A toy company needs a small caged quadcopter for children from eight years up who have never flown one. They fly it in living rooms, hit walls and furniture, and drop it. Retail chains reorder each season on the strength of few returns, so a knock must not end the flight for good, and a child must be able to renew a worn propeller. After a tumble the craft should tend to end up the right way, and the pilot must be able to tell nose from tail.

We need 100,000 a year. The craft works with our existing 2.4 GHz handset and charging lead. A later version carries a forward camera and should share the body. Homes may be damp, at 5 to 35 °C.

The maker has a tool room, plastics moulding, presses, printing, electronics and hand assembly, and buys in castings, turned parts, springs, motors, batteries, fasteners, wire and packaging.

| Item | Target or limit |
|---|---|
| Width, height | 145 mm, 100 mm at most |
| Flying mass | 30 g aimed at, 40 g at most |
| Supply, power in flight | 3.7 V, 8 W |
| Flight time | 6 min |
| Full-throttle lift, charged | at least 1.25 times weight |
| The same at the low-battery warning | at least the weight |
| Bump into a wall at 1 m/s | rotors stay clear of the cage |
| Fall of 1.5 m on a hard floor | no part breaks |
| Charging lead | USB Micro-B, grip 10.6 x 8.5 mm |
| Later camera | lens barrel 7 mm across |
| Toy safety | EN 71-1, EN 62115 |

## Design

Two demands pull against each other: the cage must be soft and roomy enough to take a bump, and everything must be light enough to fly. I start with the cage, because it sets the room for the rotors.

**A cage that gives, and rotors that stay out of reach**

The lightest guard is a hoop round each rotor. With 40 mm propellers on a 44 mm square and 3 mm of air, that craft is only about 93 mm wide. But the discs stay open above, and it lies on its back after a tumble. A ball that turns freely round the body would protect it best. It must be a true sphere, so the height limit holds it to 100 mm. After the ribs, the gimbal and 7 mm for a bump, only 30 mm propellers fit. Lift goes with diameter to the fourth power and speed squared. Even at the motor's no-load speed of 50,000 rpm, four of them give 47 x (30/40)^4 x (50/34)^2 = 32 g, less than the craft weighs.

So the cage is fixed to the body and tumbles with it: 130 mm across, 90 mm high, with a tall dome over a shallow base. The battery and motors sit low, which helps it to roll upright.

The propeller tips reach 31.1 + 20 = 51.1 mm from the middle, and the hoops round them 31.1 + 22.4 = 53.5 mm. At that height the inside of the dome is at 62.9 mm, which leaves 9.4 mm. I estimate the cage's stiffness at 0.7 N/mm, pushed at a joint. A 35 g craft at 1 m/s then moves in by 1 x √(0.035/700) = 7.1 mm, with a force of 5 N. The joint lugs end 0.2 mm below the hoops and about 1 mm below the outer blades, so a harder bump carries them under the hoops, or at worst against a rim, and not into the blades.

The cage has to open to take the body. I split it 31 mm above the floor. Split at half height, the base would close in again by about 3 mm above its widest point and lock in its mould. Split at 31 mm, both halves draw straight along the vertical axis. Four short joint bars carry eight lugs, and between the bars arched openings run through both halves. Each is about 62 mm wide, so a 40 mm propeller, the charging plug and a finger on the switch all pass through.

**Lift, and what each gram takes from it**

Each 6 x 15 mm coreless motor drives its propeller directly. At 34,000 rpm it gives 0.5 mN·m at 0.8 A, and I reckon on just under 12 g of lift. That makes 47 g in all on a charged cell and 37 g on a nearly flat one. A cage at the width limit would take 46 mm propellers. For the same lift they need 46/40 = 1.15 times the torque, 0.58 mN·m against the motor's rated 0.5. I stay at 40 mm, with 4 mm between neighbouring tips.

Six minutes at 8 W take 0.8 Wh. A 220 mAh cell holds just that and would be run empty. A 500 mAh cell would add about 5 g, and the flat-cell lift of 37 g would no longer carry the craft. The 300 mAh cell holds 1.11 Wh, and the flight uses 72% of it.

The mouldings come to about 16 g in polypropylene. In ABS they would gain some 2.7 g, in nylon some 4.3 g, and the reserve on a flat cell is at most 2 g. Polypropylene also takes up next to no water in a damp home, and it bends a long way before it breaks. All the mouldings are made of it.

**A body that closes round its contents**

Two shells with 0.8 mm walls meet at a seam 18 mm above the floor. The upper one grips the motors between ribs, under a lip. Notches round each pod's mouth let air from the propeller pass along the can. The lower one carries the cell in a bay of 28 x 21 mm. The circuit board lies in the seam, clamped between screw bosses. Two pegs, both at the front, let it go in one way only. A foam pad between cell and board stops the cell from rattling.

The nose has an opening for the 7 mm camera barrel. This version closes it with a plug shaped like a lens, which also marks the front. A status lamp shows at the tail.

An opening that passes a propeller also passes a finger, and a child reaches in for the switch. The upper shell therefore carries a hoop round the outer three quarters of each rotor, 1.2 mm thick, 2.8 mm high and 1.2 mm off the blade tips. Neighbouring hoops join. Full rings would lie over the canopy and lock the shell in its mould. Four bars from each pod hold the hoop from below, and run down the pod as ribs so that the mould still draws straight. A propeller lifts out over its hoop. All this weighs 2.1 g, and the bars shade some 6% of each disc.

At 100,000 a year, injection moulding suits every plastic piece. I keep slides out of the moulds: each window in the shells' sides is open to the seam or to the floor, and the walls have draft. The board is a two-layer FR4 panel with all parts on top, so nothing stands out over the cell. The pad is die-cut from adhesive strip.

**Current and blocked rotors**

Full throttle takes 4 x 0.8 = 3.2 A. The slide switch bears only 0.5 A, so it works the gate of a transistor that carries the current. A blocked motor draws 3.7/1.5 = 2.5 A. Four make 9.9 A, more than the 6.5 A of the cell's plug. The controller therefore limits the sum and stops the motors after 0.3 s of overload. In that time a blocked can takes 9 W x 0.3 s = 2.7 J and warms by about 4 K, which its plastic pod bears.

The motor leads loop in the lower pods and run through the arms to keyed plugs. The cell's leads fold on top of the cell and rise through a notch in the board. The aerial, a quarter wave of about 30 mm, lies under the canopy.

**Assembly and mending**

Cell, pad and motors go into the lower shell from above, then the board and its plugs. The upper shell, with the nose plug already in it, snaps on over the motors, and four screws close the body from below. The propellers are pressed on. The body then drops on four posts of the cage base, all offset to one side so that it can't go in backwards. Four screws hold its feet, and the dome follows with eight.

A propeller is meant to come off by hand, with 0.8 mm under its hub for a fingernail; the pull that this takes is to be tested. Marks on blades and arms show which hand goes where. Changing the cell means pulling off the propellers, releasing four latches and undoing twelve screws, the dome's eight and the body's four, which a driver reaches through the open floor ring. I accept that, as it keeps children away from the cell.

**Check against the brief**

| Target | Verdict |
|---|---|
| 145 x 100 mm | Met: 130 x 90 mm |
| Mass | The 30 g aim is missed: 35 g by estimate, within the 40 g limit; the buyer must say whether that will do |
| 3.7 V, 8 W | Voltage met. Power missed: narrowly in hover, by estimate 2.2 A x 3.7 V = 8.1 W plus what the bars under the blades take, and clearly at full throttle, 3.2 A x 3.7 V = 11.8 W. Lifting 1.25 times the weight alone takes about 8.1 x 1.25^1.5 = 11.3 W, so before release the buyer must say whether a little over 8 W may be the average over a flight |
| 6 min | To be tested; 72% of the cell's charge at 8 W |
| Lift, charged | To be tested; 47/35 = 1.34, or 1.26 if the bars under the blades take 6% |
| Lift, low battery | To be tested; 37/35 = 1.06, but 0.99, a miss, if the bars take 6%. The warning must then come at a higher charge, or the craft get lighter |
| 1 m/s bump | To be tested; 7.1 mm of travel in the 9.4 mm between hoops and dome |
| 1.5 m fall | Not shown: of 0.035 x 9.81 x 1.5 = 0.5 J, the cage takes 0.03 J before it meets the hoops. What hoops and pods bear must be worked out, then tested, also at 5 °C, where polypropylene needs an impact grade |
| Charging lead | To be tested: the socket lies flush with the flank, but the flank is hollow there and holds the grip about 0.8 mm off the socket's mouth; if the plug doesn't hold, the socket must move out |
| Camera barrel | Met: the opening is 7.3 mm wide. The camera's mass isn't in the 35 g, and the lift leaves at most 2 g for it |
| EN 71-1, EN 62115 | To be tested; the hoops stop fingers only from the side, and blade edges are blunt, 0.5 mm thick |
| 5 to 35 °C, damp | To be tested; the cell allows charging from 0 to 45 °C |
| 2.4 GHz handset | To be tested, with the radio's carrier measured on the first boards |

The lift reserve is small, and a gram gained anywhere shows at the end of a flight. Above about 1.3 m/s the cage can reach the hoops and press them onto the blades; the controller then stops the motors, and the base's long ribs may stay bent. If the craft then flies badly, they must be deeper. The craft can come to rest lying between two dome ribs and need a hand. Whether it mostly rights itself isn't shown: its centre of mass, still to be worked out, must lie well below the dome's centre, 24.7 mm up. The openings keep out walls, but not fingers, table corners or thin chair legs; bumps on these must show whether the hoops need to be stiffer. The hoops meet a finger that comes from the side; from above, from below and over the canopy, only the blunt blades help. Before release, pushes on the hoops must show that a finger can't press them onto the blades. Strikes on a dummy finger from the open sides, at full speed, must show whether the blades have to be softer too. At low throttle a blocked motor is hard to tell from a free one, and the controller stops it only after 5 s. At 40% duty that is up to 0.4 x 9 W x 5 s = 18 J, or some 25 K in the can; whether the winding bears it is to be tested.

design.py (build123d, millimetres) builds the pieces and their assembly, and ends with product, the parts list, where each made piece names the folder of its shop programs. Its other words: bodies: what moves as one, the first standing still; joins: how the copies of a body hold; joints: a tree, each at 0 in the pose drawn; holds_by: the pair that keeps a setting, or hand, or load; stops: copies that meet at the end of a range; cables: drawn only; order: each copy with the way it comes from, and how far; show: about six seconds of the product at work; yearly: how many are made in a year; spec: the ratings, loads, sizes and flows of such a product; drives: what moves each axis; balances: it walks, flies, swims or balances. Part 1 of 2:

FILE: design.py
"""A toy quadcopter in a ball cage. The nose points to -y, the craft's left side to +x."""

import functools
import math

from build123d import *


# The radio transmitter is a controller in a housing of its own and is left out.

DRAFT = 1  # degrees, on moulded walls
FINE_DRAFT = 0.6  # degrees, on ribs and bosses

# Cage
CAGE_R = 65
CAGE_H = 90
EQUATOR = 31  # where dome and base meet
RIB_T = 1.3
RIB_W = 2
SPOKE_W = 1.7  # at the pole; the draft widens it toward the equator
TIE_W = 1.8  # spokes of the base, at the floor
HUB_D = 14
BLEND = 1.2  # radius where ribs meet
BAR_H = 2.3  # each half of a joint bar
RING_R = 31.4  # floor ring, to its middle
RING_W = 2.2
BOWL_VIA = (54, 10.5)  # radius and height of a point on the base's outer arc
ARCH_HALF = 36.5  # half width of a side window, projected on the plane that touches the equator
DOME_ARCH = (24.5, 29, 55)  # height of the point that it is projected from, height of its middle, rise
BASE_ARCH = (50, 33, 41)
LUG_D = 4.8
LUG_R = 61.4
LUG_ANGLE = 11.5  # each side of a bar's middle
DOME_LUG_H = 2.6  # under the plane of the blades
BASE_LUG_H = 3.2
SPIGOT = (2.9, 1.2)  # under each lug of the dome, a push fit in the base's lug
SPIGOT_GRIP = 0.04
LUG_RECESS_H = 1.2
KEEL = (3, 2.5, 1.6)  # depth of the base's four long ribs at the floor, half way and at the bar; they take a knock on the cage
KEEL_W = 1.6
ROOT_BLEND = 6  # radius with which each of them widens into its pad, since it is cut down there to clear the foot
PAD_H = 2.4  # seats under the feet
PAD_W = 4.8
POST_D = 2.1
POST_X = -2.7  # from the motor's axis; all four stand on one side, so the body fits one way only
POST_TOP = 11.5
POST_PLAY = 0.2  # in the pod: the posts locate the body, and a screw in each foot holds it

# Screws: thread-forming, 1.4
SCREW_D = 1.4
SCREW_HEAD_D = 2.7
SCREW_HEAD_H = 1.15
PILOT_D = 1.1
CLEAR_D = 1.6
RECESS_D = 3
RECESS_H = 1.3
LEAD_IN = 0.3
CAGE_SCREW_L = 4
FOOT_SCREW_L = 5
BODY_SCREW_L = 7
BODY_SCREW_XY = 13.6

# Body
MOTOR_XY = 22
WALL = 0.8
SEAM = 18
WAIST_SKEW = 0.06  # the body is so much wider, and shorter, than its mean waist
WAIST = 14.3  # from the middle to the seam, between two arms
NECK = 4.3  # half width of an arm at the seam
CANOPY_H = 12.5
RIDGE_REACH = 17.5  # where the ridge of an arm lies 1 under the crown
TRAY_Z = 14.5
TRAY_EDGE = 1  # how far the tray rolls in under the seam
VENT_AT = (22.4, 24.3)  # along each arm
VENT = (0.8, 2.8)
PINHOLE = (7.5, -4.5)  # over the lamp that also shows charging
PINHOLE_D = 1
SOCKET_Y = 4  # the window in the left flank
SOCKET_WINDOW = (9, 5.2)
SWITCH_WINDOW = (6, 4.8)  # in the tail
LAMP_WINDOW = (2.4, 2)  # beside it, so that the pilot sees the status lamp and knows the tail by it
BOSS_D = 3
TONGUE = (3, 0.8, 1.4)  # length, thickness and height over the seam, at each side of an arm
TONGUE_AT = 21.5
TONGUE_PLAY = 0.1
PEG = (1.3, 1.6)  # on both front arms, so that the board fits one way only
PEG_AT = 16.7
PEG_PLAY = 0.1
PIP = (0.9, 0.3, 1.6)  # diameter, height, pitch: one marks a clockwise propeller and its arm, two an anticlockwise one
PIP_AT = 23.3  # under the arm
PILOT_DEPTH = 3.2
CORE_DEPTH = 9.3  # the pin runs on, so that the boss leaves no sink mark

# Motor pods
POD_R = 5.7
POD_TOP = 32
POD_BOTTOM = 8.5
POD_MOUTH_D = 4.6
POD_WAIST = (5.45, 24.5)  # radius and height on the upper pod's flank
POD_SHOULDER = (4.7, 29.4)
COLLAR_R = 4.2
CUP_R = 5.15  # the lower pod, under its band
BAND_H = 1.8
AIR_NOTCH = (3.4, 1.6)  # reach and width of four notches round the mouth: the propeller blows along the can and out through the arm
POD_RIB = 0.8  # four in each half of a pod
SEAT_L = 8.5  # the upper ribs guide over half of the can, and grip its first 5.7
SEAT_DRAFT = 0.5
MOTOR_GRIP = 0.1  # over their tips, under the lip
CRADLE_TOP = 21  # the lower ribs hold the motor upright until the upper shell is on, and lead that shell in
CRADLE_PLAY = 0.1
LEAD_NOTCH = 4
FOOT_D = 3.6
FOOT_X = 0.9
LATCH_W = 5
LATCH_T = 1
LATCH_SLOT = 2.4
LATCH_GAP = 0.15
LATCH_ROOT = 13
LATCH_CATCH = 23
LATCH_PLAY = 0.2  # over the barb, so that it catches at any tolerance
LATCH_TOP = 25.2
LATCH_FLARE = 0.8
BARB = 0.4

# Battery bay, round a 752025 pouch cell with its protection board
CELL = (27, 20, 7.5)
CELL_END = (2, 19, 4.5)  # the taped board, within that length
CELL_PLAY = 0.5
BAY_Z = 6.2
BAY_TOP = 16.5  # where its ends have run into the tray's flanks
BAY_WINDOW = (4, 7)
BAY_WINDOW_X = 5
FOAM = (17, 18, 5)  # drawn free, midway between cell and board, which squeeze it by 30%
FOAM_R = 1.5
FOAM_X = 3.5  # leaves room for the folded leads

# Nose
NOSE_D = 7
NOSE_Z = SEAM + NOSE_D / 2
NOSE_Y = -14  # face of the surround
NOSE_OUT = 2.6
NOSE_WALL = 1
SURROUND = (11.2, 8.2)
EAR = (9, 5)  # flange of the plug
PLUG_PLAY = 0.15

# Coreless motor 6 x 15
MOTOR_D = 6
MOTOR_L = 15
MOTOR_SHAFT = 0.8
MOTOR_E = 4.5
MOTOR_NOSE = 2.2
MOTOR_Z = POD_TOP - WALL

# Propeller
PROP_D = 40
PROP_PITCH = 25
PROP_GAP = 0.8  # under the hub, for a fingernail or a propeller wrench
PROP_Z = POD_TOP + PROP_GAP
HUB = (3.2, 4.6)
BLADE_Z = 2.4
BLADE_T = 0.8  # the thinnest that fills in PP
BLADE_EDGE = 0.5  # blunt, as a toy's must be
BLADE_STEEPEST = 28
BLADE = [(0.9, 2.2), (3, 2.8), (6, 3.9), (9.5, 4.9), (13, 5.3), (16, 4.9), (18.3, 3.8), (19.5, 2.4), (PROP_D / 2, 1.1)]  # radius, chord
BLADE_PIP_AT = 5.4
SHAFT_GRIP = 0.04  # across the flats of a square bore, whose corners take what the shaft displaces

# Hoops against fingers from the side, moulded on the upper shell
HOOP_R = 21.2  # inside
HOOP_T = 1.2
HOOP_Z = (33.8, 36.6)  # over the cage's lugs, and past the blade tips above and below
HOOP_BAR = 1  # width of the four bars from each pod
HOOP_FEET = (5.9, 5.9, 8, 8)  # how far from the motor's axis each bar's rib stands at the seam: clear of the pod, or of the arm

# Flight board
BOARD_T = 0.8
BOARD_X = 13.6
BOARD_Y = 12.2
BOARD_EAR = [(10, 6.8), (21, 2.7), (26.5, 2.7)]  # along an arm, half width
NOSE_NOTCH = (12.2, -10.6)  # width, y
CELL_NOTCH = (4.6, -12.2)  # width, x: the cell's leads rise through it
LAMP_AT = (-6, 12.4)
AERIAL_PAD = (6.1, -5.9)
AERIAL_PAD_D = 0.6
MOTOR_WIRE = 0.5  # 30 AWG, thin wall
CELL_WIRE = 0.8  # 26 AWG, thin wall

# Slide switch, right angle
SWITCH = (8.5, 3.5, 3.7)
SWITCH_Y = BOARD_Y - SWITCH[1] / 2
SWITCH_PINS = [(-2.5, SWITCH_Y), (0, SWITCH_Y), (2.5, SWITCH_Y)]
SWITCH_PIN = (0.6, 0.4, 1.6)  # short, and beside the cell, not over it
SWITCH_HOLE_D = 0.9
LEVER = (2, 4, 1.5)  # it stands 2.8 out of the tail
SWITCH_TRAVEL = 2

# Charging socket, USB Micro-B: its mouth lies flush with the flank and square to it, so that a plug's grip of 10.6 x 8.5 stays outside
USB = (5.6, 7.5, 2.45)
USB_MOUTH = (3.5, 6.9, 1.85)
USB_TONGUE = (2.7, 5, 0.6)
USB_AT = (12.2, 4.8)
USB_TURN = -13
USB_FRONT = 3.45  # from that point to the mouth
USB_EDGE = (2.75, 19)  # to the board's edge, and that edge's length

# Motor plugs, Molex Pico-EZmate, pressed in from above
MOTOR_SOCKET_AT = 23.5  # along an arm
MOTOR_SOCKET = (4.5, 4.2, 1.4)
MOTOR_SOCKET_FRONT = 2.5
MOTOR_PLUG = (3.8, 3, 1.4)
MOTOR_PITCH = 1.2

# Cell plug, Molex Pico-Lock, pushed in from the right flank
CELL_SOCKET_X = -6.05
CELL_SOCKET = (6.8, 7.95, 2)
CELL_SOCKET_FRONT = 4.15
CELL_PLUG = (6.3, 6.2, 1.5)
CELL_PLUG_OUT = 0.8
CELL_PITCH = 2
SOCKET_FLOOR = 0.25
PLUG_KEY = 0.3
PLUG_GRIP = 0.03

MOTOR_R = MOTOR_XY * math.sqrt(2)
CELL_Z = BAY_Z + WALL
BOARD_TOP = SEAM + BOARD_T
# Name, direction of the arm, hand (1 is anticlockwise from above), angle of the blades at rest
ROTORS = [("front left", -45, -1, 56), ("front right", 225, 1, 112), ("rear right", 135, -1, 37), ("rear left", 45, 1, 149)]
ARMS = [arm for _, arm, _, _ in ROTORS]
UP = (Align.CENTER, Align.CENTER, Align.MIN)
DOWN = (Align.CENTER, Align.CENTER, Align.MAX)


def polar(radius, angle, z=0.0, across=0.0):
    """A point so far out along a direction, and so far to the left of it."""
    return Vector(radius, across, z).rotate(Axis.Z, angle)


def lean(height, angle=DRAFT):
    return height * math.tan(math.radians(angle))


def pips(hand, middle):
    """Where the marks of a hand lie along a line."""
    return [middle] if hand < 0 else [middle - PIP[2] / 2, middle + PIP[2] / 2]


PODS = [polar(MOTOR_R, arm) for arm in ARMS]
LUG_ANGLES = [arm + side * LUG_ANGLE for arm in ARMS for side in (-1, 1)]
FEET = [pod + Vector(FOOT_X, 0) for pod in PODS]
BODY_SCREWS = [polar(BODY_SCREW_XY * math.sqrt(2), arm) for arm in ARMS]
PEGS = [polar(PEG_AT, arm) for arm in ARMS[:2]]
USB_PLACE = Location(USB_AT, USB_TURN)


# ---- Cage

@functools.cache
def dome_form(inset):
    """The solid cap whose skin, or what lies inset under it, the dome's ribs follow."""
    rise = CAGE_H - EQUATOR
    radius = (CAGE_R**2 + rise**2) / (2 * rise)
    with BuildPart() as form:
        with Locations(Location((0, 0, CAGE_H - radius), (0, 90, 0))):
            Sphere(radius - inset)
        split(bisect_by=Plane.XY.offset(EQUATOR))
    return form.part


def bowl_arc(at_floor, half_way, at_rim):
    """Three points of an arc that lies so far inside the base's skin."""
    return Vector(RING_R, at_floor), Vector(BOWL_VIA) + Vector(-half_way, half_way) / math.sqrt(2), Vector(CAGE_R - at_rim, EQUATOR)


@functools.cache
def bowl_form(inset):
    """The same for the base: an arc from the equator to a flat floor."""
    with BuildPart() as form:
        with BuildSketch(Plane.XZ):
            with BuildLine():
                floor, via, rim = bowl_arc(inset, inset, inset)
                ThreePointArc(rim, via, floor)
                Polyline(floor, (0, inset), (0, EQUATOR), rim)
            make_face()
        revolve(axis=Axis.Z)
    return form.part.rotate(Axis.Z, 20)


@functools.cache
def side_windows(arch, grow):
    """Four oval cones that open the sides; grow moves their edge across the arch rib."""
    apex, middle, rise = arch
    half = ARCH_HALF + grow * (1 + (ARCH_HALF / CAGE_R) ** 2)
    rise += grow * (1 + (rise / CAGE_R) ** 2)
    with BuildPart() as cone:
        for share in (0.45, 1.1):
            with BuildSketch(Plane.YZ.offset(CAGE_R * share)):
                with Locations((0, apex + (middle - apex) * share)):
                    Ellipse(rise * share, half * share, rotation=math.copysign(90, middle - EQUATOR))
        loft(ruled=True)
    return [cone.part.rotate(Axis.Z, turn) for turn in (0, 90, 180, 270)]


def at_lugs(shape):
    """A copy at each lug, on the equator, with its +x pointing out."""
    return [Rot(0, 0, angle) * Pos(LUG_R, 0, EQUATOR) * shape for angle in LUG_ANGLES]


def cage_half(form, spokes, arch, way, lug_height):
    """What both halves share: spokes, arches and joint bars cut from a thin skin, and the lugs. way: 1 above the equator, -1 below."""
    with BuildPart() as lug:
        with BuildSketch():
            Circle(LUG_D / 2)
        extrude(amount=way * lug_height)
        with BuildSketch():
            Rectangle(CAGE_R - LUG_R - RIB_T / 2, LUG_D - 0.4, align=(Align.MIN, Align.CENTER))
        extrude(amount=way * BAR_H)
    with BuildPart() as half:
        add(spokes)
        with Locations((0, 0, EQUATOR)):
            Box(3 * CAGE_R, 3 * CAGE_R, 2 * BAR_H)
        add(side_windows(arch, RIB_W / 2))
        add(side_windows(arch, -RIB_W / 2), mode=Mode.SUBTRACT)
        add(form(0) - form(RIB_T), mode=Mode.INTERSECT)
        middle = form(RIB_T / 2).shell()
        crossing = half.edges().filter_by(lambda e: e.length < 3 * RIB_T and middle.distance_to(e @ 0.5) < 0.2)
        fillet(crossing.filter_by(lambda e: abs((e @ 0.5).Z - EQUATOR) > 1 and math.hypot((e @ 0.5).X, (e @ 0.5).Y) > RING_R + 8), BLEND)
        add(at_lugs(lug.part))
    return half.part


def make_cage_dome():
    with BuildPart() as spokes:
        grow = lean(CAGE_H - EQUATOR, FINE_DRAFT)
        with BuildSketch(Plane.XY.offset(EQUATOR - 1)) as star:
            with PolarLocations(0, 4, angular_range=180):
                Rectangle(2.2 * CAGE_R, SPOKE_W + 2 * grow)
            scallop = (HUB_D / 2 * math.sin(math.pi / 8) - SPOKE_W / 2) / (1 - math.sin(math.pi / 8))
            fillet(star.vertices().sort_by_distance((0, 0, 0))[:8], scallop - grow)  # the hub is the web between eight scallops
        extrude(amount=CAGE_H - EQUATOR + 2, taper=FINE_DRAFT)
    with BuildPart() as dome:
        add(cage_half(dome_form, spokes.part, DOME_ARCH, 1, DOME_LUG_H))
        with BuildPart(mode=Mode.PRIVATE) as spigot:
            Cylinder(SPIGOT[0] / 2, SPIGOT[1], align=DOWN)
            chamfer(spigot.edges().group_by(Axis.Z)[0], LEAD_IN)
        add(at_lugs(spigot.part))
        with Locations(*[polar(LUG_R, angle, EQUATOR - SPIGOT[1]) for angle in LUG_ANGLES]):
            Cylinder(PILOT_D / 2, SPIGOT[1] + DOME_LUG_H, align=UP, mode=Mode.SUBTRACT)
            Cone(SCREW_D / 2, PILOT_D / 2, LEAD_IN, align=UP, mode=Mode.SUBTRACT)
    return dome.part


def keel():
    """Deepens a long rib of the base inward, most where it leaves the foot, and widens it into the pad."""
    with BuildPart() as rib:
        with BuildSketch(Plane.XZ):
            with BuildLine():
                back, edge = bowl_arc(*[RIB_T / 2] * 3), bowl_arc(*KEEL)
                ThreePointArc(*back)
                ThreePointArc(*edge)
                Line(back[0], edge[0])
                Line(back[-1], edge[-1])
            make_face()
            seat = MOTOR_R + FOOT_X + FOOT_D / 2
            Polygon((0, PAD_H), (seat, PAD_H), (seat + PAD_H, 2 * PAD_H), (0, 2 * PAD_H), align=None, mode=Mode.SUBTRACT)
        extrude(amount=PAD_W / 2, both=True)
        with BuildSketch() as plan:
            Rectangle(2.2 * CAGE_R, KEEL_W)
            Circle(RING_R + (RING_W + KEEL_W - TIE_W) / 2)
            fillet(plan.vertices().sort_by_distance((0, 0, 0))[:4], ROOT_BLEND)
        extrude(amount=EQUATOR + 1, taper=FINE_DRAFT, mode=Mode.INTERSECT)
    return rib.part


def make_cage_base():
    with BuildPart() as spokes:
        grow = lean(EQUATOR, FINE_DRAFT)
        with BuildSketch(Plane((0, 0, EQUATOR + 1), x_dir=(1, 0, 0), z_dir=(0, 0, -1))) as star:
            with PolarLocations(0, 4, angular_range=180):
                Rectangle(2.2 * CAGE_R, TIE_W + 2 * grow)
            Circle(RING_R + RING_W / 2 + grow)
            fillet([corner for pod in PODS for corner in star.vertices().sort_by_distance(pod + Vector(0, 0, EQUATOR))[:2]], ROOT_BLEND)
            fillet(star.vertices().filter_by(lambda v: min(abs(v.X), abs(v.Y)) < TIE_W).sort_by_distance((0, 0, 0))[:8], BLEND)
        extrude(amount=EQUATOR + 2, taper=FINE_DRAFT)
    with BuildPart() as base:
        add(cage_half(bowl_form, spokes.part, BASE_ARCH, -1, BASE_LUG_H))
        Cylinder(RING_R - RING_W / 2, 2 * PAD_H, mode=Mode.SUBTRACT)
        with BuildSketch():
            with Locations(*[pod + Vector((POST_X + FOOT_X) / 2, 0) for pod in PODS]):
                SlotCenterToCenter(FOOT_X - POST_X, PAD_W)
        extrude(amount=PAD_H)
        add([keel().rotate(Axis.Z, arm) for arm in ARMS])
        with BuildPart(mode=Mode.PRIVATE) as post:
            with BuildSketch(Plane.XZ):
                r = POST_D / 2
                Polygon((0, PAD_H), (r + 0.8, PAD_H), (r + 0.2, PAD_H + 1.5), (r, POD_BOTTOM), (r, POST_TOP - 0.4), (r - 0.3, POST_TOP), (0, POST_TOP), align=None)
            revolve(axis=Axis.Z)
        with Locations(*[pod + Vector(POST_X, 0) for pod in PODS]):
            add(post.part)
        with Locations(*[polar(LUG_R, angle, EQUATOR - BASE_LUG_H) for angle in LUG_ANGLES]):
            Cylinder(CLEAR_D / 2, BASE_LUG_H, align=UP, mode=Mode.SUBTRACT)
            Cylinder(RECESS_D / 2, LUG_RECESS_H, align=UP, mode=Mode.SUBTRACT)
        with Locations(*[polar(LUG_R, angle, EQUATOR) for angle in LUG_ANGLES]):
            bore = (SPIGOT[0] - SPIGOT_GRIP) / 2
            Cylinder(bore, SPIGOT[1], align=DOWN, mode=Mode.SUBTRACT)
            Cone(bore, bore + LEAD_IN, LEAD_IN, align=DOWN, mode=Mode.SUBTRACT)
        with Locations(*FEET):  # screws into the feet
            Cylinder(CLEAR_D / 2, PAD_H, align=UP, mode=Mode.SUBTRACT)
            Cylinder(RECESS_D / 2, RECESS_H, align=UP, mode=Mode.SUBTRACT)
    return base.part


# ---- Body

def x_section(z, waist, neck, reach):
    """One level of the body: four arms that flow into each other at the waist."""
    def flank(width, side):
        root = width / math.sqrt(2)
        flare = root - neck
        for t in (0, 0.16, 0.36, 0.58, 0.78, 0.93):
            run = t * (reach - root)
            yield root + run, side * (root - flare * (1 - math.exp(-run / flare))) * math.sqrt(1 - t**7)

    points = []
    for arm, skew in zip((45, 135, 225, 315), (WAIST_SKEW, -WAIST_SKEW) * 2):
        outline = [*flank(waist * (1 + skew), -1), (reach, 0), *list(flank(waist * (1 - skew), 1))[:0:-1]]
        points += [polar(along, arm, z, across) for along, across in outline]
    points = points[12:] + points[:12]  # it closes at the tail
    return Face(Wire([Edge.make_spline(points, periodic=True, parameters=list(range(len(points) + 1)))]))


@functools.cache
def canopy_form(inset):
    """The upper skin, or the room that lies inset under it: a low dome whose four ridges fall to the pods."""
    height, levels = CANOPY_H - inset, []
    for turn in range(0, 85, 7):
        sine, cosine = math.sin(math.radians(turn)), math.cos(math.radians(turn))
        waist = (WAIST - inset) * cosine * (1 + 0.35 * sine**2) - lean(height * sine)
        ridge = RIDGE_REACH * math.sqrt(height * (1 - sine))
        reach = (ridge**-6 + (MOTOR_R + 1 - inset) ** -6) ** (-1 / 6)
        levels.append(x_section(SEAM + height * sine, waist, (NECK - inset * (1 + 0.3 * sine)) * cosine * (1 + 0.15 * sine**2) - lean(height * sine * cosine), reach))
    with BuildPart() as form:
        loft(levels)
    return form.part


@functools.cache
def tray_form(inset):
    """The lower skin, or its room: a flat X with a rolled edge."""
    levels = []
    for turn in range(70, -1, -7):
        depth = (SEAM - TRAY_Z - inset) * math.sin(math.radians(turn)) / math.sin(math.radians(70))
        roll = inset + (TRAY_EDGE - inset * 0.7) * (1 - math.cos(math.radians(turn))) + lean(depth, 2)
        levels.append(x_section(SEAM - depth, WAIST - roll, NECK - roll, MOTOR_R + 1 - roll))
    with BuildPart() as form:
        loft(levels)
    return form.part


def at_pods(shape):
    """A copy at each motor, with its +x pointing out along the arm."""
    return [Rot(0, 0, arm) * Pos(MOTOR_R, 0) * shape for arm in ARMS]


def upper_pod_form():
    with BuildPart() as pod:
        with BuildSketch(Plane.XZ) as profile:
            with BuildLine():
                ThreePointArc((POD_R, SEAM), POD_WAIST, POD_SHOULDER)
                Polyline(POD_SHOULDER, (COLLAR_R + 0.1, POD_SHOULDER[1] + 0.3), (COLLAR_R, POD_TOP), (0, POD_TOP), (0, SEAM), (POD_R, SEAM))
            make_face()
            fillet(profile.vertices().group_by(Axis.Y)[-1].sort_by(Axis.X)[-1], 1.1)
        revolve(axis=Axis.Z)
    return pod.part


def upper_pod_room():
    """The room in an upper pod, under the lip that stops the motor."""
    collar = COLLAR_R - WALL
    with BuildPart() as room:
        with BuildSketch(Plane.XZ):
            Polygon((0, SEAM - 1), (POD_R - WALL + 0.02, SEAM - 1), (POD_WAIST[0] - WALL, POD_WAIST[1]), (POD_SHOULDER[0] - WALL, POD_SHOULDER[1] - 0.4), (collar + 0.05, POD_SHOULDER[1] + 0.1),
                    (collar, MOTOR_Z - 0.4), (collar - 0.4, MOTOR_Z), (0, MOTOR_Z), align=None)
        revolve(axis=Axis.Z)
    return room.part


def upper_pod_ribs():
    """Four ribs that lead the can in and grip it, with air between them."""
    tip, low = (MOTOR_D - MOTOR_GRIP) / 2, MOTOR_Z - SEAT_L
    with BuildPart() as rib:
        with BuildSketch(Plane.XY.offset(low)):
            with Locations((tip - 0.1, 0)):
                Rectangle(POD_R - WALL - tip + 0.15, POD_RIB, align=(Align.MIN, Align.CENTER))
        extrude(amount=SEAT_L + 0.1, taper=-FINE_DRAFT)
        with Locations((0, 0, low)):
            Cone(tip + lean(SEAT_L, SEAT_DRAFT), tip - lean(0.1, SEAT_DRAFT), SEAT_L + 0.1, align=UP, mode=Mode.SUBTRACT)
            Cone(tip + 0.5, tip, 0.8, align=UP, mode=Mode.SUBTRACT)  # lead-in
    return [rib.part.rotate(Axis.Z, turn) for turn in ARMS]


def flank_windows():
    """Notches that are open to the seam: charging socket, switch, status lamp and nose."""
    with BuildPart() as notches:
        with BuildSketch(Plane.YZ.offset(BOARD_X - 4)):
            with Locations((SOCKET_Y, SEAM - 1)):
                Trapezoid(SOCKET_WINDOW[0], SOCKET_WINDOW[1] + 1, 88, align=(Align.CENTER, Align.MIN))
        extrude(amount=9)
        with BuildSketch(Plane.XZ.offset(-BOARD_Y + 1)):
            for x, (width, height) in ((0, SWITCH_WINDOW), (LAMP_AT[0], LAMP_WINDOW)):
                with Locations((x, SEAM - 1)):
                    Trapezoid(width, height + 1, 88, align=(Align.CENTER, Align.MIN))
        extrude(amount=-5)
        extrude(nose_outline(PLUG_PLAY, NOSE_Y - 1, 1), amount=3 * NOSE_WALL + 3, dir=(0, 1, 0))
    return notches.part


def nose_outline(grow, y, below=0):
    """The round-topped panel round the nose barrel, standing on the seam."""
    r = NOSE_D / 2 + grow
    with BuildSketch(Plane.XZ.offset(-y)) as outline:
        with BuildLine():
            foot = r + lean(NOSE_Z - SEAM + below, 2)
            Polyline((-r, NOSE_Z), (-foot, SEAM - below), (foot, SEAM - below), (r, NOSE_Z))
            ThreePointArc((r, NOSE_Z), (0, NOSE_Z + r), (-r, NOSE_Z))
        make_face()
    return outline.sketch


def hoop_bar(foot):
    """From a pod out to its hoop, under the blades. Its rib fills the pod's flank down to the seam, where the mould would lock."""
    low, high = HOOP_Z
    edge, root = HOOP_R + HOOP_T - 0.2, COLLAR_R - 1
    with BuildPart() as bar:
        with BuildSketch(Plane.XZ):
            Polygon((root, SEAM), (foot, SEAM), (foot + 0.3, POD_SHOULDER[1] + 0.4), (edge, low - 1.9), (edge, low + 1), (edge - 0.8, low + 1), (edge - 0.8, low - 0.5), (root, POD_TOP - 0.8), align=None)
        extrude(amount=HOOP_BAR, both=True)
        with BuildSketch(Plane.XY.offset(high)):
            Rectangle(4 * HOOP_R, HOOP_BAR)
        extrude(amount=SEAM - high - 1, taper=-FINE_DRAFT, mode=Mode.INTERSECT)
    return bar.part


def rotor_hoops():
    """Three quarters of a ring round each rotor; none of it lies over the canopy, so the shell draws straight."""
    low, height = HOOP_Z[0], HOOP_Z[1] - HOOP_Z[0]
    grow, inner, corner = lean(height, FINE_DRAFT), 2 * (MOTOR_XY - HOOP_BAR), (Align.MIN, Align.MIN, Align.MIN)
    bars = [Pos(MOTOR_XY, MOTOR_XY) * hoop_bar(foot).rotate(Axis.Z, turn) for turn, foot in zip((0, 90, 180, 270), HOOP_FEET)]
    with BuildPart() as hoop:  # the rear left one
        with Locations((MOTOR_XY, MOTOR_XY, low)):
            Cone(HOOP_R + HOOP_T, HOOP_R + HOOP_T - grow, height, align=UP)
        with Locations((0, MOTOR_XY, low)):  # fills the sharp valley between neighbours
            Box(1.2, 8, height, align=corner)
        with Locations((MOTOR_XY, 0, low)):
            Box(8, 1.2, height, align=corner)
        with Locations((MOTOR_XY, MOTOR_XY, low)):
            Cone(HOOP_R, HOOP_R + grow, height, align=UP, mode=Mode.SUBTRACT)
        Box(inner, inner, 2 * CAGE_H, mode=Mode.SUBTRACT)
        add(bars)
        Box(CAGE_R, CAGE_R, CAGE_H, align=corner, mode=Mode.INTERSECT)
    return [hoop.part.rotate(Axis.Z, turn) for turn in (0, 90, 180, 270)]


def make_upper_shell():
    with BuildPart() as barb:
        with BuildSketch(Plane.XY.offset(SEAM)):
            Rectangle(POD_R + LATCH_GAP + BARB + 0.1, LATCH_SLOT - 0.4, align=(Align.MIN, Align.CENTER))
        extrude(amount=LATCH_CATCH - SEAM - LATCH_PLAY, taper=DRAFT)
    with BuildPart() as surround:
        with BuildSketch(Plane.XY.offset(SEAM)):
            with Locations((0, NOSE_Y)):
                Rectangle(SURROUND[0], 3 * NOSE_WALL + 0.15, align=(Align.CENTER, Align.MIN))
        panel = extrude(amount=SURROUND[1], taper=FINE_DRAFT)
        fillet(surround.edges().filter_by(Axis.Y).group_by(Axis.Z)[-1], 2.5)
    with BuildPart() as shell:
        add(canopy_form(0))
        add(at_pods(upper_pod_form() + barb.part))
        add(rotor_hoops())
        with BuildPart(mode=Mode.PRIVATE) as room:
            add(canopy_form(WALL))
            add(at_pods(upper_pod_room()))
            add([copy for rib in upper_pod_ribs() for copy in at_pods(rib)], mode=Mode.SUBTRACT)
            with Locations(*[screw + Vector(0, 0, BOARD_TOP) for screw in BODY_SCREWS]):  # screw bosses
                Cone(BOSS_D / 2, BOSS_D / 2 + lean(12, FINE_DRAFT), 12, align=UP, mode=Mode.SUBTRACT)
            add(panel, mode=Mode.SUBTRACT)
        add(room.part, mode=Mode.SUBTRACT)
        add(surround.part)
        add(flank_windows(), mode=Mode.SUBTRACT)
        with BuildSketch(Plane.XY.offset(SEAM)):  # the groove that the plug's flange wedges in
            with Locations((0, NOSE_Y + 1.5 * NOSE_WALL + 0.05)):
                Rectangle(EAR[0] + 2 * PLUG_PLAY + 0.1, NOSE_WALL + lean(EAR[1], FINE_DRAFT))
        extrude(amount=EAR[1] + PLUG_PLAY, taper=FINE_DRAFT, mode=Mode.SUBTRACT)
        with Locations(*[screw + Vector(0, 0, BOARD_TOP) for screw in BODY_SCREWS]):
            Cone(PILOT_D / 2, PILOT_D / 2 - lean(CORE_DEPTH, FINE_DRAFT), CORE_DEPTH, align=UP, mode=Mode.SUBTRACT)
            Cylinder(PILOT_D / 2, PILOT_DEPTH, align=UP, mode=Mode.SUBTRACT)
            Cone(CLEAR_D / 2, PILOT_D / 2, LEAD_IN, align=UP, mode=Mode.SUBTRACT)
        with BuildSketch(Plane.XY.offset(POD_TOP)):
            with Locations(*PODS):
                Circle(POD_MOUTH_D / 2)
                for turn in (45, 135):
                    RectangleRounded(2 * AIR_NOTCH[0], AIR_NOTCH[1], 0.5, rotation=turn)
        extrude(amount=-2 * WALL, mode=Mode.SUBTRACT)
        with BuildSketch(Plane.XY.offset(POD_TOP)):
            for along in VENT_AT:
                with PolarLocations(along, 4, 45):
                    RectangleRounded(*VENT, 0.3)
            with Locations(PINHOLE):
                Circle(PINHOLE_D / 2)
        extrude(amount=-7, mode=Mode.SUBTRACT)
    return shell.part


def lower_pod_form(inset):
    with BuildPart() as pod:
        with BuildSketch(Plane.XZ) as profile:
            top, floor, band = SEAM + inset, POD_BOTTOM + inset, SEAM - BAND_H + inset / 3
            Polygon((0, floor), (CUP_R - 0.3 - inset, floor), (CUP_R - inset, band - 1), (POD_R - 0.1 - inset, band), (POD_R - inset, top), (0, top), align=None)
            fillet(profile.vertices().group_by(Axis.Y)[0].sort_by(Axis.X)[-1], 1.6 - inset)
        revolve(axis=Axis.Z)
    return pod.part


def latch_back():
    """Radius and height along the side of a latch that faces its pod; the flare at the top leads it over the barb."""
    back = POD_R + LATCH_GAP
    return [(back, SEAM), (back + lean(LATCH_CATCH - SEAM), LATCH_CATCH + 0.7), (back + LATCH_FLARE, LATCH_TOP)]


def latch():
    """A loop that rises from the lower pod and snaps over the barb of the upper one."""
    with BuildPart() as loop:
        with BuildSketch(Plane.XZ):
            Polygon((CUP_R - WALL, LATCH_ROOT), (CUP_R - 0.3, LATCH_ROOT), *[(r + LATCH_T, z) for r, z in latch_back()], *latch_back()[::-1], (CUP_R - WALL, SEAM), align=None)
        extrude(amount=LATCH_W, both=True)
        with BuildSketch(Plane.YZ):
            half, slot, height = LATCH_W / 2, LATCH_SLOT / 2, LATCH_TOP - LATCH_ROOT
            right = [(slot, LATCH_CATCH), (slot + lean(height, FINE_DRAFT), LATCH_ROOT), (half - lean(height, FINE_DRAFT) + 0.1, LATCH_ROOT), (half + 0.1, LATCH_TOP)]
            Polygon(*right, *[(-y, z) for y, z in right[::-1]], align=None)
        extrude(amount=2 * POD_R, mode=Mode.INTERSECT)
    return loop.part


def bay_size(grow):
    """Length, width and corner radius of the bay's inside at its floor, grown all round."""
    return CELL[0] + 2 * (CELL_PLAY + grow), CELL[1] + 2 * (CELL_PLAY + grow), 1.1 + grow


def bay_form(inset):
    with BuildPart() as bay:
        depth = BAY_TOP - BAY_Z
        with BuildSketch(Plane((0, 0, BAY_TOP + inset), x_dir=(1, 0, 0), z_dir=(0, 0, -1))):
            RectangleRounded(*bay_size(WALL - inset + lean(depth, FINE_DRAFT)))
        extrude(amount=depth, taper=FINE_DRAFT)
        fillet(bay.edges().group_by(Axis.Z)[0], 0.8 - inset / 2)
    return bay.part


def bay_lead_in():
    """Breaks the bay's rim for the cell"""
    with BuildPart() as mouth:
        with BuildSketch(Plane.XY.offset(TRAY_Z + 0.1)):
            RectangleRounded(*bay_size(0))
        extrude(amount=WALL, taper=-40)
        Box(2 * CELL[0], CELL[1] / 2, 2 * SEAM, mode=Mode.SUBTRACT)
    return mouth.part


def bay_windows():
    with BuildPart() as windows:
        for side in (-1, 1):
            with BuildSketch(Plane.XZ.offset(side * (CELL[1] / 2 - 1.5))):
                with Locations((-BAY_WINDOW_X, BAY_Z - 1), (BAY_WINDOW_X, BAY_Z - 1)):
                    Trapezoid(BAY_WINDOW[0] + 0.2, BAY_WINDOW[1] + 1, 90 - DRAFT, align=(Align.CENTER, Align.MIN))
            extrude(amount=side * 4)
    return windows.part


def lead_notch():
    """The way for a motor's leads, from its pod into the arm"""
    with BuildPart() as notch:
        with BuildSketch(Plane.YZ.offset(-POD_R - 1)):
            with Locations((0, TRAY_Z + WALL)):
                Trapezoid(LEAD_NOTCH, 2 * (SEAM - TRAY_Z), 90 + 2 * DRAFT, align=(Align.CENTER, Align.MIN))
        extrude(amount=POD_R)
    return notch.part


def cradle():
    """Four ribs with a step for the can's rear rim. Over the seam they are the upper pod's pilot"""
    floor, step, seat, pilot = POD_BOTTOM + WALL / 2, MOTOR_Z - MOTOR_L - CRADLE_PLAY, (MOTOR_D + CRADLE_PLAY) / 2, POD_R - WALL - TONGUE_PLAY
    with BuildPart() as rib:
        with BuildSketch(Plane.XZ):
            Polygon((seat - 0.65, floor), (CUP_R - 1.6, floor), (CUP_R - WALL, floor + 1), (CUP_R - WALL / 2, SEAM - BAND_H - 1), (POD_R - WALL / 2, SEAM), (pilot, SEAM), (pilot - 0.1, CRADLE_TOP - 1),
                    (pilot - 0.6, CRADLE_TOP), (seat + 0.4, CRADLE_TOP), (seat + lean(4, FINE_DRAFT), CRADLE_TOP - 0.8), (seat, step), (seat - 0.55, step), align=None)
        extrude(amount=POD_RIB, both=True)
        with BuildSketch(Plane.XY.offset(CRADLE_TOP)):
            Rectangle(4 * POD_R, POD_RIB)
        extrude(amount=floor - CRADLE_TOP, taper=-FINE_DRAFT, mode=Mode.INTERSECT)
    return [rib.part.rotate(Axis.Z, turn) for turn in ARMS]


def tongues():
    """They rise inside the wall at each side of an arm, and keep the seam in line."""
    length, thickness, height = TONGUE
    with BuildPart() as tongue:  # +x points into the wall
        with BuildSketch(Plane.XZ):
            face, floor = -TONGUE_PLAY, TRAY_Z + WALL / 2 - SEAM
            back = face - thickness
            Polygon((back - lean(height - floor), floor), (-WALL / 2, floor), (WALL / 2, 0), (face, 0), (face - 0.05, height - 0.5), (face - LEAD_IN, height), (back, height), align=None)
        extrude(amount=length, both=True)
        with BuildSketch(Plane.XY.offset(height)):
            Rectangle(2 * length, length)
        extrude(amount=floor - height, taper=-DRAFT, mode=Mode.INTERSECT)
    wall = x_section(SEAM, WAIST - WALL, NECK - WALL, MOTOR_R + 1 - WALL).outer_wire()
    spots = [polar(TONGUE_AT, arm, SEAM, side * NECK / 2) for arm in ARMS for side in (-1, 1)]
    nearest = [wall.closest_points(spot)[0] for spot in spots]
    return [Plane(point, x_dir=point - spot, z_dir=(0, 0, 1)) * tongue.part for point, spot in zip(nearest, spots)]


def make_lower_shell():
    socket_r = (POST_D + POST_PLAY) / 2
    with BuildPart() as peg:
        with BuildSketch(Plane.XZ):
            r, top = PEG[0] / 2, SEAM + PEG[1]
            Polygon((0, TRAY_Z + 0.1), (r + 0.35, TRAY_Z + 0.1), (r + 0.3, SEAM), (r, SEAM), (r, top - 0.5), (r - LEAD_IN, top), (0, top), align=None)
        revolve(axis=Axis.Z)
    with BuildPart() as shell:
        add(tray_form(0))
        add(bay_form(0))
        add(tray_form(WALL), mode=Mode.SUBTRACT)
        add(at_pods(lower_pod_form(0) + latch()))
        with BuildSketch(Plane.XY.offset(SEAM)):  # chin under the nose
            with Locations((0, NOSE_Y)):
                Rectangle(SURROUND[0], 2 * NOSE_WALL, align=(Align.CENTER, Align.MIN))
        extrude(amount=TRAY_Z + WALL / 2 - SEAM, taper=DRAFT)
        with Locations(*[foot + Vector(0, 0, PAD_H) for foot in FEET]):
            Cone(FOOT_D / 2 - lean(POD_BOTTOM - PAD_H), FOOT_D / 2, POD_BOTTOM - PAD_H + 0.5, align=UP)
        fillet(shell.edges().group_by(Axis.Z)[0], 0.3)
        add([bay_form(WALL), *at_pods(lower_pod_form(WALL) + lead_notch())], mode=Mode.SUBTRACT)
        add([bay_lead_in(), bay_windows()], mode=Mode.SUBTRACT)
        with Locations(*[screw + Vector(0, 0, SEAM) for screw in BODY_SCREWS]):  # bosses that carry the board
            Cone(RECESS_D / 2 + WALL, RECESS_D / 2 + WALL - lean(3), 3, align=DOWN)
        with Locations(*PEGS):
            add(peg.part)
        add(tongues())
        with Locations(*[pod + Vector(POST_X, 0, POST_TOP + POST_PLAY + WALL) for pod in PODS]):  # sockets for the cage's posts
            height = POST_TOP + POST_PLAY - POD_BOTTOM + WALL / 2
            Cone(socket_r + WALL + lean(height), socket_r + WALL, height, align=DOWN)
        add([copy for rib in cradle() for copy in at_pods(rib)])
        with Locations(*[polar(along, arm, TRAY_Z) for _, arm, hand, _ in ROTORS for along in pips(hand, PIP_AT)]):
            Cone(PIP[0] / 2 - 0.1, PIP[0] / 2, PIP[1], align=DOWN)
        with Locations(*[foot + Vector(0, 0, PAD_H + PILOT_DEPTH) for foot in FEET]):  # each foot has a screw pilot and is cored out above it
            cored = POD_BOTTOM + WALL - PAD_H - PILOT_DEPTH + 0.2
            Cone(CLEAR_D / 2 - lean(cored), CLEAR_D / 2, cored, align=UP, mode=Mode.SUBTRACT)
            Cylinder(PILOT_D / 2, PILOT_DEPTH, align=DOWN, mode=Mode.SUBTRACT)
        with Locations(*[pod + Vector(POST_X, 0, POD_BOTTOM) for pod in PODS]):
            Cylinder(socket_r, POST_TOP + POST_PLAY - POD_BOTTOM, align=UP, mode=Mode.SUBTRACT)
        with Locations(*[screw + Vector(0, 0, TRAY_Z) for screw in BODY_SCREWS]):
            Cylinder(CLEAR_D / 2, SEAM - TRAY_Z, align=UP, mode=Mode.SUBTRACT)
            Cylinder(RECESS_D / 2, 2 * RECESS_H, mode=Mode.SUBTRACT)
    return shell.part


def make_nose_plug():
    """Blanks the opening where the camera version has its lens."""
    face = NOSE_Y - NOSE_OUT
    with BuildPart() as plug:
        with BuildSketch(Plane.XZ.offset(-NOSE_Y - NOSE_WALL - 0.05)):
            with Locations((0, SEAM)):
                Rectangle(*EAR, align=(Align.CENTER, Align.MIN))
        extrude(amount=-NOSE_WALL)
        extrude(nose_outline(0, NOSE_Y), amount=2 * NOSE_WALL + 0.05, dir=(0, 1, 0))
        with Locations(Location((0, NOSE_Y, NOSE_Z), (90, 0, 0))):
            Cone(NOSE_D / 2 - 0.05, NOSE_D / 2 - 0.15, NOSE_OUT - 1, align=UP)
            Cone(NOSE_D / 2 - 0.5, NOSE_D / 2 - 0.6, NOSE_OUT, align=UP)
        fillet(plug.edges().group_by(Axis.Y)[0], 0.5)
        with Locations(Location((0, face + NOSE_WALL, NOSE_Z), (-90, 0, 0))):
            Cone(NOSE_D / 2 - NOSE_WALL - 0.4, NOSE_D / 2 - NOSE_WALL, NOSE_OUT + NOSE_WALL + 0.05, align=UP, mode=Mode.SUBTRACT)
    return plug.part


# ---- Rotors

def blade_angle(radius):
    """One pitch along the blade, eased off at the root."""
    return min(math.degrees(math.atan(PROP_PITCH / (2 * math.pi * radius))), BLADE_STEEPEST)


@functools.cache
def plain_propeller():
    """Anticlockwise, without its marks."""
    with BuildPart() as blade:
        for radius, chord in BLADE:
            with BuildSketch(Plane.YZ.offset(radius)):  # a flat-bottomed aerofoil; the leading edge is the high one
                angle, middle, edge = blade_angle(radius), Vector(0, BLADE_Z), Vector(0, BLADE_EDGE / 2)
                lead, bulge = polar(chord / 2, angle), polar(min(BLADE_T - BLADE_EDGE, chord / 10), angle + 90)
                with BuildLine():
                    ThreePointArc(middle + lead + edge, middle + edge + bulge, middle - lead + edge)
                    Polyline(middle - lead + edge, middle - lead - edge, middle + lead - edge, middle + lead + edge)
                make_face()
        loft()
    with BuildPart() as propeller:
        with BuildSketch(Plane.XZ) as profile:
            r, height = HUB[0] / 2, HUB[1]
            Polygon((0, 0), (r - lean(BLADE_Z - 1.2, 2), 0), (r, BLADE_Z - 1.2), (r, height), (0, height), align=None)
            fillet(profile.vertices().group_by(Axis.Y)[-1].sort_by(Axis.X)[-1], 1)
        revolve(axis=Axis.Z)
        with PolarLocations(0, 2, 0):
            add(blade.part)
        bore = MOTOR_SHAFT - SHAFT_GRIP
        Box(bore, bore, MOTOR_Z + MOTOR_E - PROP_Z, align=UP, mode=Mode.SUBTRACT)  # press fit on the 0.8 motor shaft; no barb, as it must come off in a crash
        Cone(MOTOR_SHAFT / 2 + 0.2, bore / 2 - 0.05, 0.3, align=UP, mode=Mode.SUBTRACT)
    return propeller.part


def blade_pips(hand):
    """The marks of a hand, on the back of both blades so that they balance."""
    with BuildPart() as marks:
        with Locations(*[(side * radius, 0, BLADE_Z + 0.1) for side in (-1, 1) for radius in pips(hand, BLADE_PIP_AT)]):
            Cone(PIP[0] / 2, PIP[0] / 2 - 0.1, BLADE_T / 2 + PIP[1] + 0.1, align=UP)
    return marks.part


def make_propeller_ccw():
    with BuildPart() as propeller:
        add([plain_propeller(), blade_pips(1)])
    return propeller.part


def make_propeller_cw():
    with BuildPart() as propeller:
        add([mirror(plain_propeller(), Plane.XZ, mode=Mode.PRIVATE), blade_pips(-1)])
    return propeller.part


# ---- Bought units and electrics

def make_motor_can():
    with BuildPart() as can:
        Cylinder(MOTOR_D / 2, MOTOR_L, align=DOWN)
        fillet(can.edges().group_by(Axis.Z)[-1], 0.4)  # drawn can: rounded at the front, rolled over the brush cap at the rear
        Cylinder(MOTOR_NOSE / 2, 0.5, align=UP)  # front bronze bush
        with Locations((0, 0, -MOTOR_L)):
            Cylinder(MOTOR_D / 2 - 0.5, 0.8, mode=Mode.SUBTRACT)
        with PolarLocations(MOTOR_D * 0.3, 3, 90):
            Hole(0.35, 0.6)
        with Locations((0, 0, 0.5)):
            Hole(MOTOR_SHAFT / 2 + 0.03, MOTOR_L - 1.5)
    return can.part


def make_motor_shaft():
    with BuildPart() as shaft:
        with Locations((0, 0, MOTOR_E)):
            Cylinder(MOTOR_SHAFT / 2, MOTOR_E + MOTOR_L - 3, align=DOWN)
        chamfer(shaft.edges().group_by(Axis.Z)[-1], 0.1)
    return shaft.part


def make_flight_cell():
    """The pouch, with its protection board under polyimide tape at the -x end."""
    with BuildPart() as cell:
        with Locations((CELL_END[0] / 2, 0)):
            Box(CELL[0] - CELL_END[0], *CELL[1:], align=UP)
        fillet(cell.edges().filter_by(Axis.X), 1.8)
        fillet(cell.faces().filter_by(Axis.X).edges(), 0.6)
        with BuildSketch(Plane.YZ.offset(-CELL[0] / 2)):
            with Locations((0, CELL_END[2] / 2 + 0.2)):
                RectangleRounded(CELL_END[1], CELL_END[2] - 0.4, 1.5)
        extrude(amount=CELL_END[0] + 1)
    return cell.part


def make_cell_pad():
    with BuildPart() as pad:
        with BuildSketch():
            RectangleRounded(*FOAM[:2], FOAM_R)
        extrude(amount=FOAM[2])
    return pad.part


def board_outline():
    with BuildSketch() as outline:
        Rectangle(2 * BOARD_X, 2 * BOARD_Y)
        with PolarLocations(0, 4, 45):
            Polygon(*[(along, -across) for along, across in BOARD_EAR], *BOARD_EAR[::-1], align=None)
        with Locations(USB_PLACE):
            Rectangle(2 * USB_EDGE[0], USB_EDGE[1])
        with Locations((0, NOSE_NOTCH[1])):
            Rectangle(NOSE_NOTCH[0], BOARD_Y, align=(Align.CENTER, Align.MAX), mode=Mode.SUBTRACT)
        with Locations((CELL_NOTCH[1], 0)):
            Rectangle(BOARD_X, CELL_NOTCH[0], align=(Align.MAX, Align.CENTER), mode=Mode.SUBTRACT)
        fillet(outline.vertices(), 0.6)
    return outline.sketch


def make_flight_board():
    with BuildPart() as board:
        extrude(board_outline(), amount=BOARD_T)
        for points, diameter in ((BODY_SCREWS, CLEAR_D), (PEGS, PEG[0] + PEG_PLAY), (SWITCH_PINS, SWITCH_HOLE_D), ([AERIAL_PAD], AERIAL_PAD_D)):
            with Locations(*points):
                Hole(diameter / 2)
    return board.part


def make_switch_body():
    with BuildPart() as body:
        Box(*SWITCH, align=UP)
        with Locations((0, SWITCH[1] / 2, SWITCH[2] / 2)):
            Box(LEVER[0] + SWITCH_TRAVEL + 0.05, 2, LEVER[2] + 0.2, mode=Mode.SUBTRACT)
        with Locations(*[(x, 0) for x, _ in SWITCH_PINS]):
            Box(*SWITCH_PIN, align=DOWN)
    return body.part


def make_switch_lever():
    with BuildPart() as lever:
        with Locations((-SWITCH_TRAVEL / 2, SWITCH[1] / 2 + LEVER[1], SWITCH[2] / 2)):
            Box(LEVER[0], LEVER[1] + 0.95, LEVER[2], align=(Align.CENTER, Align.MAX, Align.CENTER))
        fillet(lever.edges().filter_by(Axis.Z).group_by(Axis.Y)[-1], 0.3)
    return lever.part


def make_charge_socket():
    """USB Micro-B receptacle; the mouth faces +x."""
    with BuildPart() as socket:
        with BuildSketch(Plane.YZ.offset(USB_FRONT)):
            RectangleRounded(*USB[1:], 0.5, align=(Align.CENTER, Align.MIN))
        extrude(amount=-USB[0])
        with BuildSketch(Plane.YZ.offset(USB_FRONT)) as mouth:
            with Locations((0, USB[2] / 2)):
                Rectangle(*USB_MOUTH[1:])
            chamfer(mouth.vertices().group_by(Axis.Y)[0], 0.75)
        extrude(amount=-USB_MOUTH[0], mode=Mode.SUBTRACT)
        with Locations((USB_FRONT - USB_MOUTH[0], 0, USB[2] / 2)):
            Box(*USB_TONGUE, align=(Align.MIN, Align.CENTER, Align.MIN))
    return socket.part


def keyed_plug(size, rear, key, grow):
    """A flat two-way plug with a key of this length and height on one side; its leads leave the face at x = rear."""
    with BuildPart() as plug:
        with Locations((rear, 0, SOCKET_FLOOR)):
            Box(size[0], size[1] + grow, size[2], align=(Align.MAX, Align.CENTER, Align.MIN))
            with Locations((0, size[1] / 2, 0)):
                Box(key[0], 2 * PLUG_KEY, key[1], align=(Align.MAX, Align.CENTER, Align.MIN))
    return plug.part


def keyed_socket(size, front, plug):
    with BuildPart() as socket:
        with Locations((front, 0)):
            Box(*size, align=(Align.MAX, Align.CENTER, Align.MIN))
        add(plug, mode=Mode.SUBTRACT)
    return socket.part


def make_motor_plug(grow=0.0):
    return keyed_plug(MOTOR_PLUG, MOTOR_SOCKET_FRONT, (MOTOR_PITCH, MOTOR_PLUG[2]), grow)


def make_motor_socket():
    return keyed_socket(MOTOR_SOCKET, MOTOR_SOCKET_FRONT, make_motor_plug(-PLUG_GRIP))


def make_cell_plug(grow=0.0):
    return keyed_plug(CELL_PLUG, CELL_SOCKET_FRONT + CELL_PLUG_OUT, (CELL_PLUG[0], CELL_PLUG[2] / 2), grow)


def make_cell_socket():
    return keyed_socket(CELL_SOCKET, CELL_SOCKET_FRONT, make_cell_plug(-PLUG_GRIP))


def screw(length):
    """A pan-head screw for plastics, with a cross recess."""
    with BuildPart() as part:
        with BuildSketch(Plane.XZ):
            r, head = SCREW_D / 2, SCREW_HEAD_D / 2
            Polygon((0, -length), (0.15, -length), (r, 0.8 * SCREW_D - length), (r, 0), (head, 0), (head, SCREW_HEAD_H - 0.5), (head - 0.4, SCREW_HEAD_H), (0, SCREW_HEAD_H), align=None)
        revolve(axis=Axis.Z)
        with BuildSketch(Plane.XY.offset(SCREW_HEAD_H)):
            with PolarLocations(0, 2, angular_range=180):
                Rectangle(SCREW_D, 0.35)
        extrude(amount=-0.6, mode=Mode.SUBTRACT)
    return part.part


def make_body_screw():
    return screw(BODY_SCREW_L)


def make_cage_screw():
    return screw(CAGE_SCREW_L)


def make_foot_screw():
    return screw(FOOT_SCREW_L)


def motor_lead(arm, side, colour):
    """Down out of the brush cap, round in the lower pod, up beside the can and into the plug."""
    plug, level, bend = MOTOR_SOCKET_AT + MOTOR_SOCKET_FRONT, BOARD_TOP + SOCKET_FLOOR + MOTOR_PLUG[2] / 2, 3.2 * MOTOR_WIRE
    loop, cap = (MOTOR_R - plug - bend) / 2, MOTOR_Z - MOTOR_L + 0.4
    up, down, inward = (0, 0, 1), (0, 0, -1), polar(-1, arm)
    way = [(MOTOR_R, cap, down), (MOTOR_R, TRAY_Z, down), (MOTOR_R - loop, TRAY_Z - loop, inward), (plug + bend, TRAY_Z, up), (plug + bend, level - bend, up), (plug, level, inward)]
    return {"d": MOTOR_WIRE, "finish": f"{colour} plastic", "through": [["frame", list(polar(along, arm, z, side * MOTOR_PITCH / 2)), list(heading)] for along, z, heading in way]}


def cell_lead(side, colour):
    """Up out of the taped end, folded on the cell as slack for plugging, and round the board's edge into the plug."""
    plug, level, run = CELL_SOCKET_X - CELL_SOCKET_FRONT - CELL_PLUG_OUT, BOARD_TOP + SOCKET_FLOOR + CELL_PLUG[2] / 2, CELL_Z + CELL[2] + CELL_WIRE / 2
    bend, start, pole = (level - run) / 2, -CELL[0] / 2 + 0.9, side * CELL_PITCH / 2
    lane, fold = pole + 2 * side * bend, FOAM_X - FOAM[0] / 2 - CELL_WIRE
    way = [((start, lane, CELL_Z + CELL_END[2] - 0.2), (0, 0, 1)), ((start, lane, run + 0.7 - bend), (0, 0, 1)), ((start + bend, lane, run + 0.7), (1, 0, 0)), ((fold - bend, lane, run + 0.7), (1, 0, 0)),
           ((fold, pole + side * bend, run + 0.4), (0, -side, -0.1)), ((fold - bend, pole, run), (-1, 0, 0)), ((plug, pole, run), (-1, 0, 0)), ((plug - bend, pole, run + bend), (0, 0, 1)), ((plug, pole, level), (1, 0, 0))]
    return {"d": CELL_WIRE, "finish": f"{colour} plastic", "through": [["frame", list(point), list(heading)] for point, heading in way]}


def aerial():
    """A quarter wave of wire, laid in a hook under the canopy."""
    (x, y), z = AERIAL_PAD, SEAM + CANOPY_H - 4
    return {"d": MOTOR_WIRE, "finish": "white plastic", "through": [["frame", [x, y, BOARD_TOP], [0, 0, 1]], ["frame", [x, y, z - 3], [0, 0, 1]], ["frame", [x, y + 3, z], [0, 1, 0]],
                                                                    ["frame", [x, 3, z], [0, 1, 0]], ["frame", [x - 3, 6, z], [-1, 0, 0]], ["frame", [x - 14, 6, z], [-1, 0, 0]]]}

if __name__ == "__main__":
    can, shaft, cw, ccw = make_motor_can(), make_motor_shaft(), make_propeller_cw(), make_propeller_ccw()
    body_screw, cage_screw, foot_screw = make_body_screw(), make_cage_screw(), make_foot_screw()
    motor_socket, motor_plug = make_motor_socket(), make_motor_plug()
    assembly = Compound(children=[
        Location() * make_cage_base(),  # Cage base-1
        Location() * make_cage_dome(),  # Cage dome-1
        Location() * make_lower_shell(),  # Lower shell-1
        Location() * make_upper_shell(),  # Upper shell-1
        Location() * make_nose_plug(),  # Nose plug-1
        *[Location(polar(MOTOR_R, arm, MOTOR_Z)) * can for arm in ARMS],  # Motor can
        *[Location(polar(MOTOR_R, arm, MOTOR_Z)) * shaft for arm in ARMS],  # Motor shaft
        *[Location(polar(MOTOR_R, arm, PROP_Z), (0, 0, rest)) * cw for _, arm, hand, rest in ROTORS if hand < 0],  # Propeller CW
        *[Location(polar(MOTOR_R, arm, PROP_Z), (0, 0, rest)) * ccw for _, arm, hand, rest in ROTORS if hand > 0],  # Propeller CCW
        Location((0, 0, SEAM)) * make_flight_board(),  # Flight board-1
        Location((0, SWITCH_Y, BOARD_TOP)) * make_switch_body(),  # Switch body-1
        Location((0, SWITCH_Y, BOARD_TOP)) * make_switch_lever(),  # Switch lever-1
        Location((*USB_AT, BOARD_TOP), (0, 0, USB_TURN)) * make_charge_socket(),  # Charge socket-1
        *[Location(polar(MOTOR_SOCKET_AT, arm, BOARD_TOP), (0, 0, arm)) * motor_socket for arm in ARMS],  # Motor socket
        *[Location(polar(MOTOR_SOCKET_AT, arm, BOARD_TOP), (0, 0, arm)) * motor_plug for arm in ARMS],  # Motor plug
        Location((CELL_SOCKET_X, 0, BOARD_TOP), (0, 0, 180)) * make_cell_socket(),  # Cell socket-1
        Location((CELL_SOCKET_X, 0, BOARD_TOP), (0, 0, 180)) * make_cell_plug(),  # Cell plug-1
        Location((0, 0, CELL_Z)) * make_flight_cell(),  # Flight cell-1
        Location((FOAM_X, 0, (CELL_Z + CELL[2] + SEAM - FOAM[2]) / 2)) * make_cell_pad(),  # Cell pad-1
        *[Location((at.X, at.Y, TRAY_Z + RECESS_H), (180, 0, 0)) * body_screw for at in BODY_SCREWS],  # Body screw
        *[Location(polar(LUG_R, angle, EQUATOR - BASE_LUG_H + LUG_RECESS_H), (180, 0, 0)) * cage_screw for angle in LUG_ANGLES],  # Cage screw
        *[Location((at.X, at.Y, RECESS_H), (180, 0, 0)) * foot_screw for at in FEET],  # Foot screw
    ])

ORANGE, WHITE = "#fa5a14 plastic", "#f2f0f0 plastic"
MOTOR = "coreless motor 6 x 15, shaft 0.8, 3.7 V, 50000 rpm"
FLIGHT_CELL = "lithium polymer pouch cell 752025, 3.7 V, 300 mAh, 30C, 27 long with protection board (cuts off at 12 A) and thermistor"  # the cell's own board reads it and bars charging outside 0 to 45 C, so there are two leads
SLIDE_SWITCH = "right-angle slide switch SPDT with short pins, 8.5 x 3.7, 2 mm travel, lever 4, 0.5 A"
PROPELLERS = ["Propeller CW-1", "Propeller CCW-1", "Propeller CW-2", "Propeller CCW-2"]  # in the order of ROTORS
MOTORS = [[f"Motor can-{k}", f"Motor shaft-{k}"] for k in range(1, len(ROTORS) + 1)]
MOTOR_SOCKETS, MOTOR_PLUGS = ([f"Motor {kind}-{k}" for k in range(1, len(ROTORS) + 1)] for kind in ("socket", "plug"))
SOCKETS = [*MOTOR_SOCKETS, "Cell socket-1", "Charge socket-1"]
FROM_BELOW, FROM_ABOVE = {"from": [0, 0, -1], "travel": 30}, {"from": [0, 0, 1], "travel": 45}


def run_rotors(clockwise, anticlockwise):
    return {f"{name} rotor": 360 * (anticlockwise if hand > 0 else -clockwise) for name, _, hand, _ in ROTORS}


product = {
    "name": "Caged mini quadcopter",
    "yearly": 100000,
    "pieces": {
        "Cage base": {"folder": "cage_base", "material": "PP", "finish": ORANGE},
        "Cage dome": {"folder": "cage_dome", "material": "PP", "finish": ORANGE},
        "Lower shell": {"folder": "lower_shell", "material": "PP", "finish": WHITE},
        "Upper shell": {"folder": "upper_shell", "material": "PP", "finish": WHITE},
        "Nose plug": {"folder": "nose_plug", "material": "PP", "finish": WHITE},
        "Propeller CW": {"folder": "propeller_cw", "material": "PP", "finish": WHITE},
        "Propeller CCW": {"folder": "propeller_ccw", "material": "PP", "finish": WHITE},
        "Flight board": {"folder": "flight_board", "material": "FR4", "finish": "dark green plastic"},
        "Cell pad": {"folder": "cell_pad", "material": "foam", "finish": "black foam"},
        "Motor can": {"bought": MOTOR, "material": "steel, nickel plated", "finish": "nickel", "grams": 1.6},
        "Motor shaft": {"bought": MOTOR, "material": "stainless steel", "finish": "steel", "grams": 0.08},
        "Flight cell": {"bought": FLIGHT_CELL, "material": "foil pouch, lithium polymer", "finish": "#b8901c plastic", "grams": 7.7},
        "Switch body": {"bought": SLIDE_SWITCH, "material": "zinc steel", "finish": "zinc steel", "grams": 0.24},
        "Switch lever": {"bought": SLIDE_SWITCH, "material": "pom", "finish": "black plastic", "grams": 0.04},
        "Charge socket": {"bought": "USB Micro-B receptacle, surface mount with four legs, 5 V, 1.8 A", "material": "stainless steel", "finish": "nickel", "grams": 0.22},
        "Motor socket": {"bought": "wire-to-board socket Pico-EZmate 78171-0002, 2 ways, 1.2 pitch, 3 A", "material": "LCP", "finish": "black plastic", "grams": 0.03},
        "Motor plug": {"bought": "keyed plug Pico-EZmate 78172-0002, 2 ways, 3 A, crimped on the motor's leads", "material": "PBT", "finish": "black plastic", "grams": 0.03},
        "Cell socket": {"bought": "wire-to-board socket Pico-Lock 205338-0002, 2 ways, 2.0 pitch, 6.5 A", "material": "PA6", "finish": "black plastic", "grams": 0.16},
        "Cell plug": {"bought": "keyed plug Pico-Lock 205341-0202, 2 ways, 6.5 A, crimped on the cell's leads", "material": "PA6", "finish": "black plastic", "grams": 0.1},
        "Body screw": {"bought": f"TAPPING {SCREW_D}x{BODY_SCREW_L}"},
        "Cage screw": {"bought": f"TAPPING {SCREW_D}x{CAGE_SCREW_L}"},
        "Foot screw": {"bought": f"TAPPING {SCREW_D}x{FOOT_SCREW_L}"},
    },
    "bodies": {"frame": [], "switch lever": ["Switch lever-1"], **{name: [shaft, propeller] for (name, *_), (_, shaft), propeller in zip(ROTORS, MOTORS, PROPELLERS)}},
    "joins": [
        *[[can, "Upper shell-1", "press"] for can, _ in MOTORS],
        *[[shaft, propeller, "press"] for (_, shaft), propeller in zip(MOTORS, PROPELLERS)],
        ["Lower shell-1", "Upper shell-1", "snap"],
        ["Cage dome-1", "Cage base-1", "press"],
        *[[part, "Flight board-1", "solder"] for part in ("Switch body-1", *SOCKETS)],
        *[[plug, socket, "press"] for plug, socket in zip([*MOTOR_PLUGS, "Cell plug-1"], SOCKETS)],
        ["Cell pad-1", "Flight cell-1", "glue"],  # the foam is self-adhesive
    ],
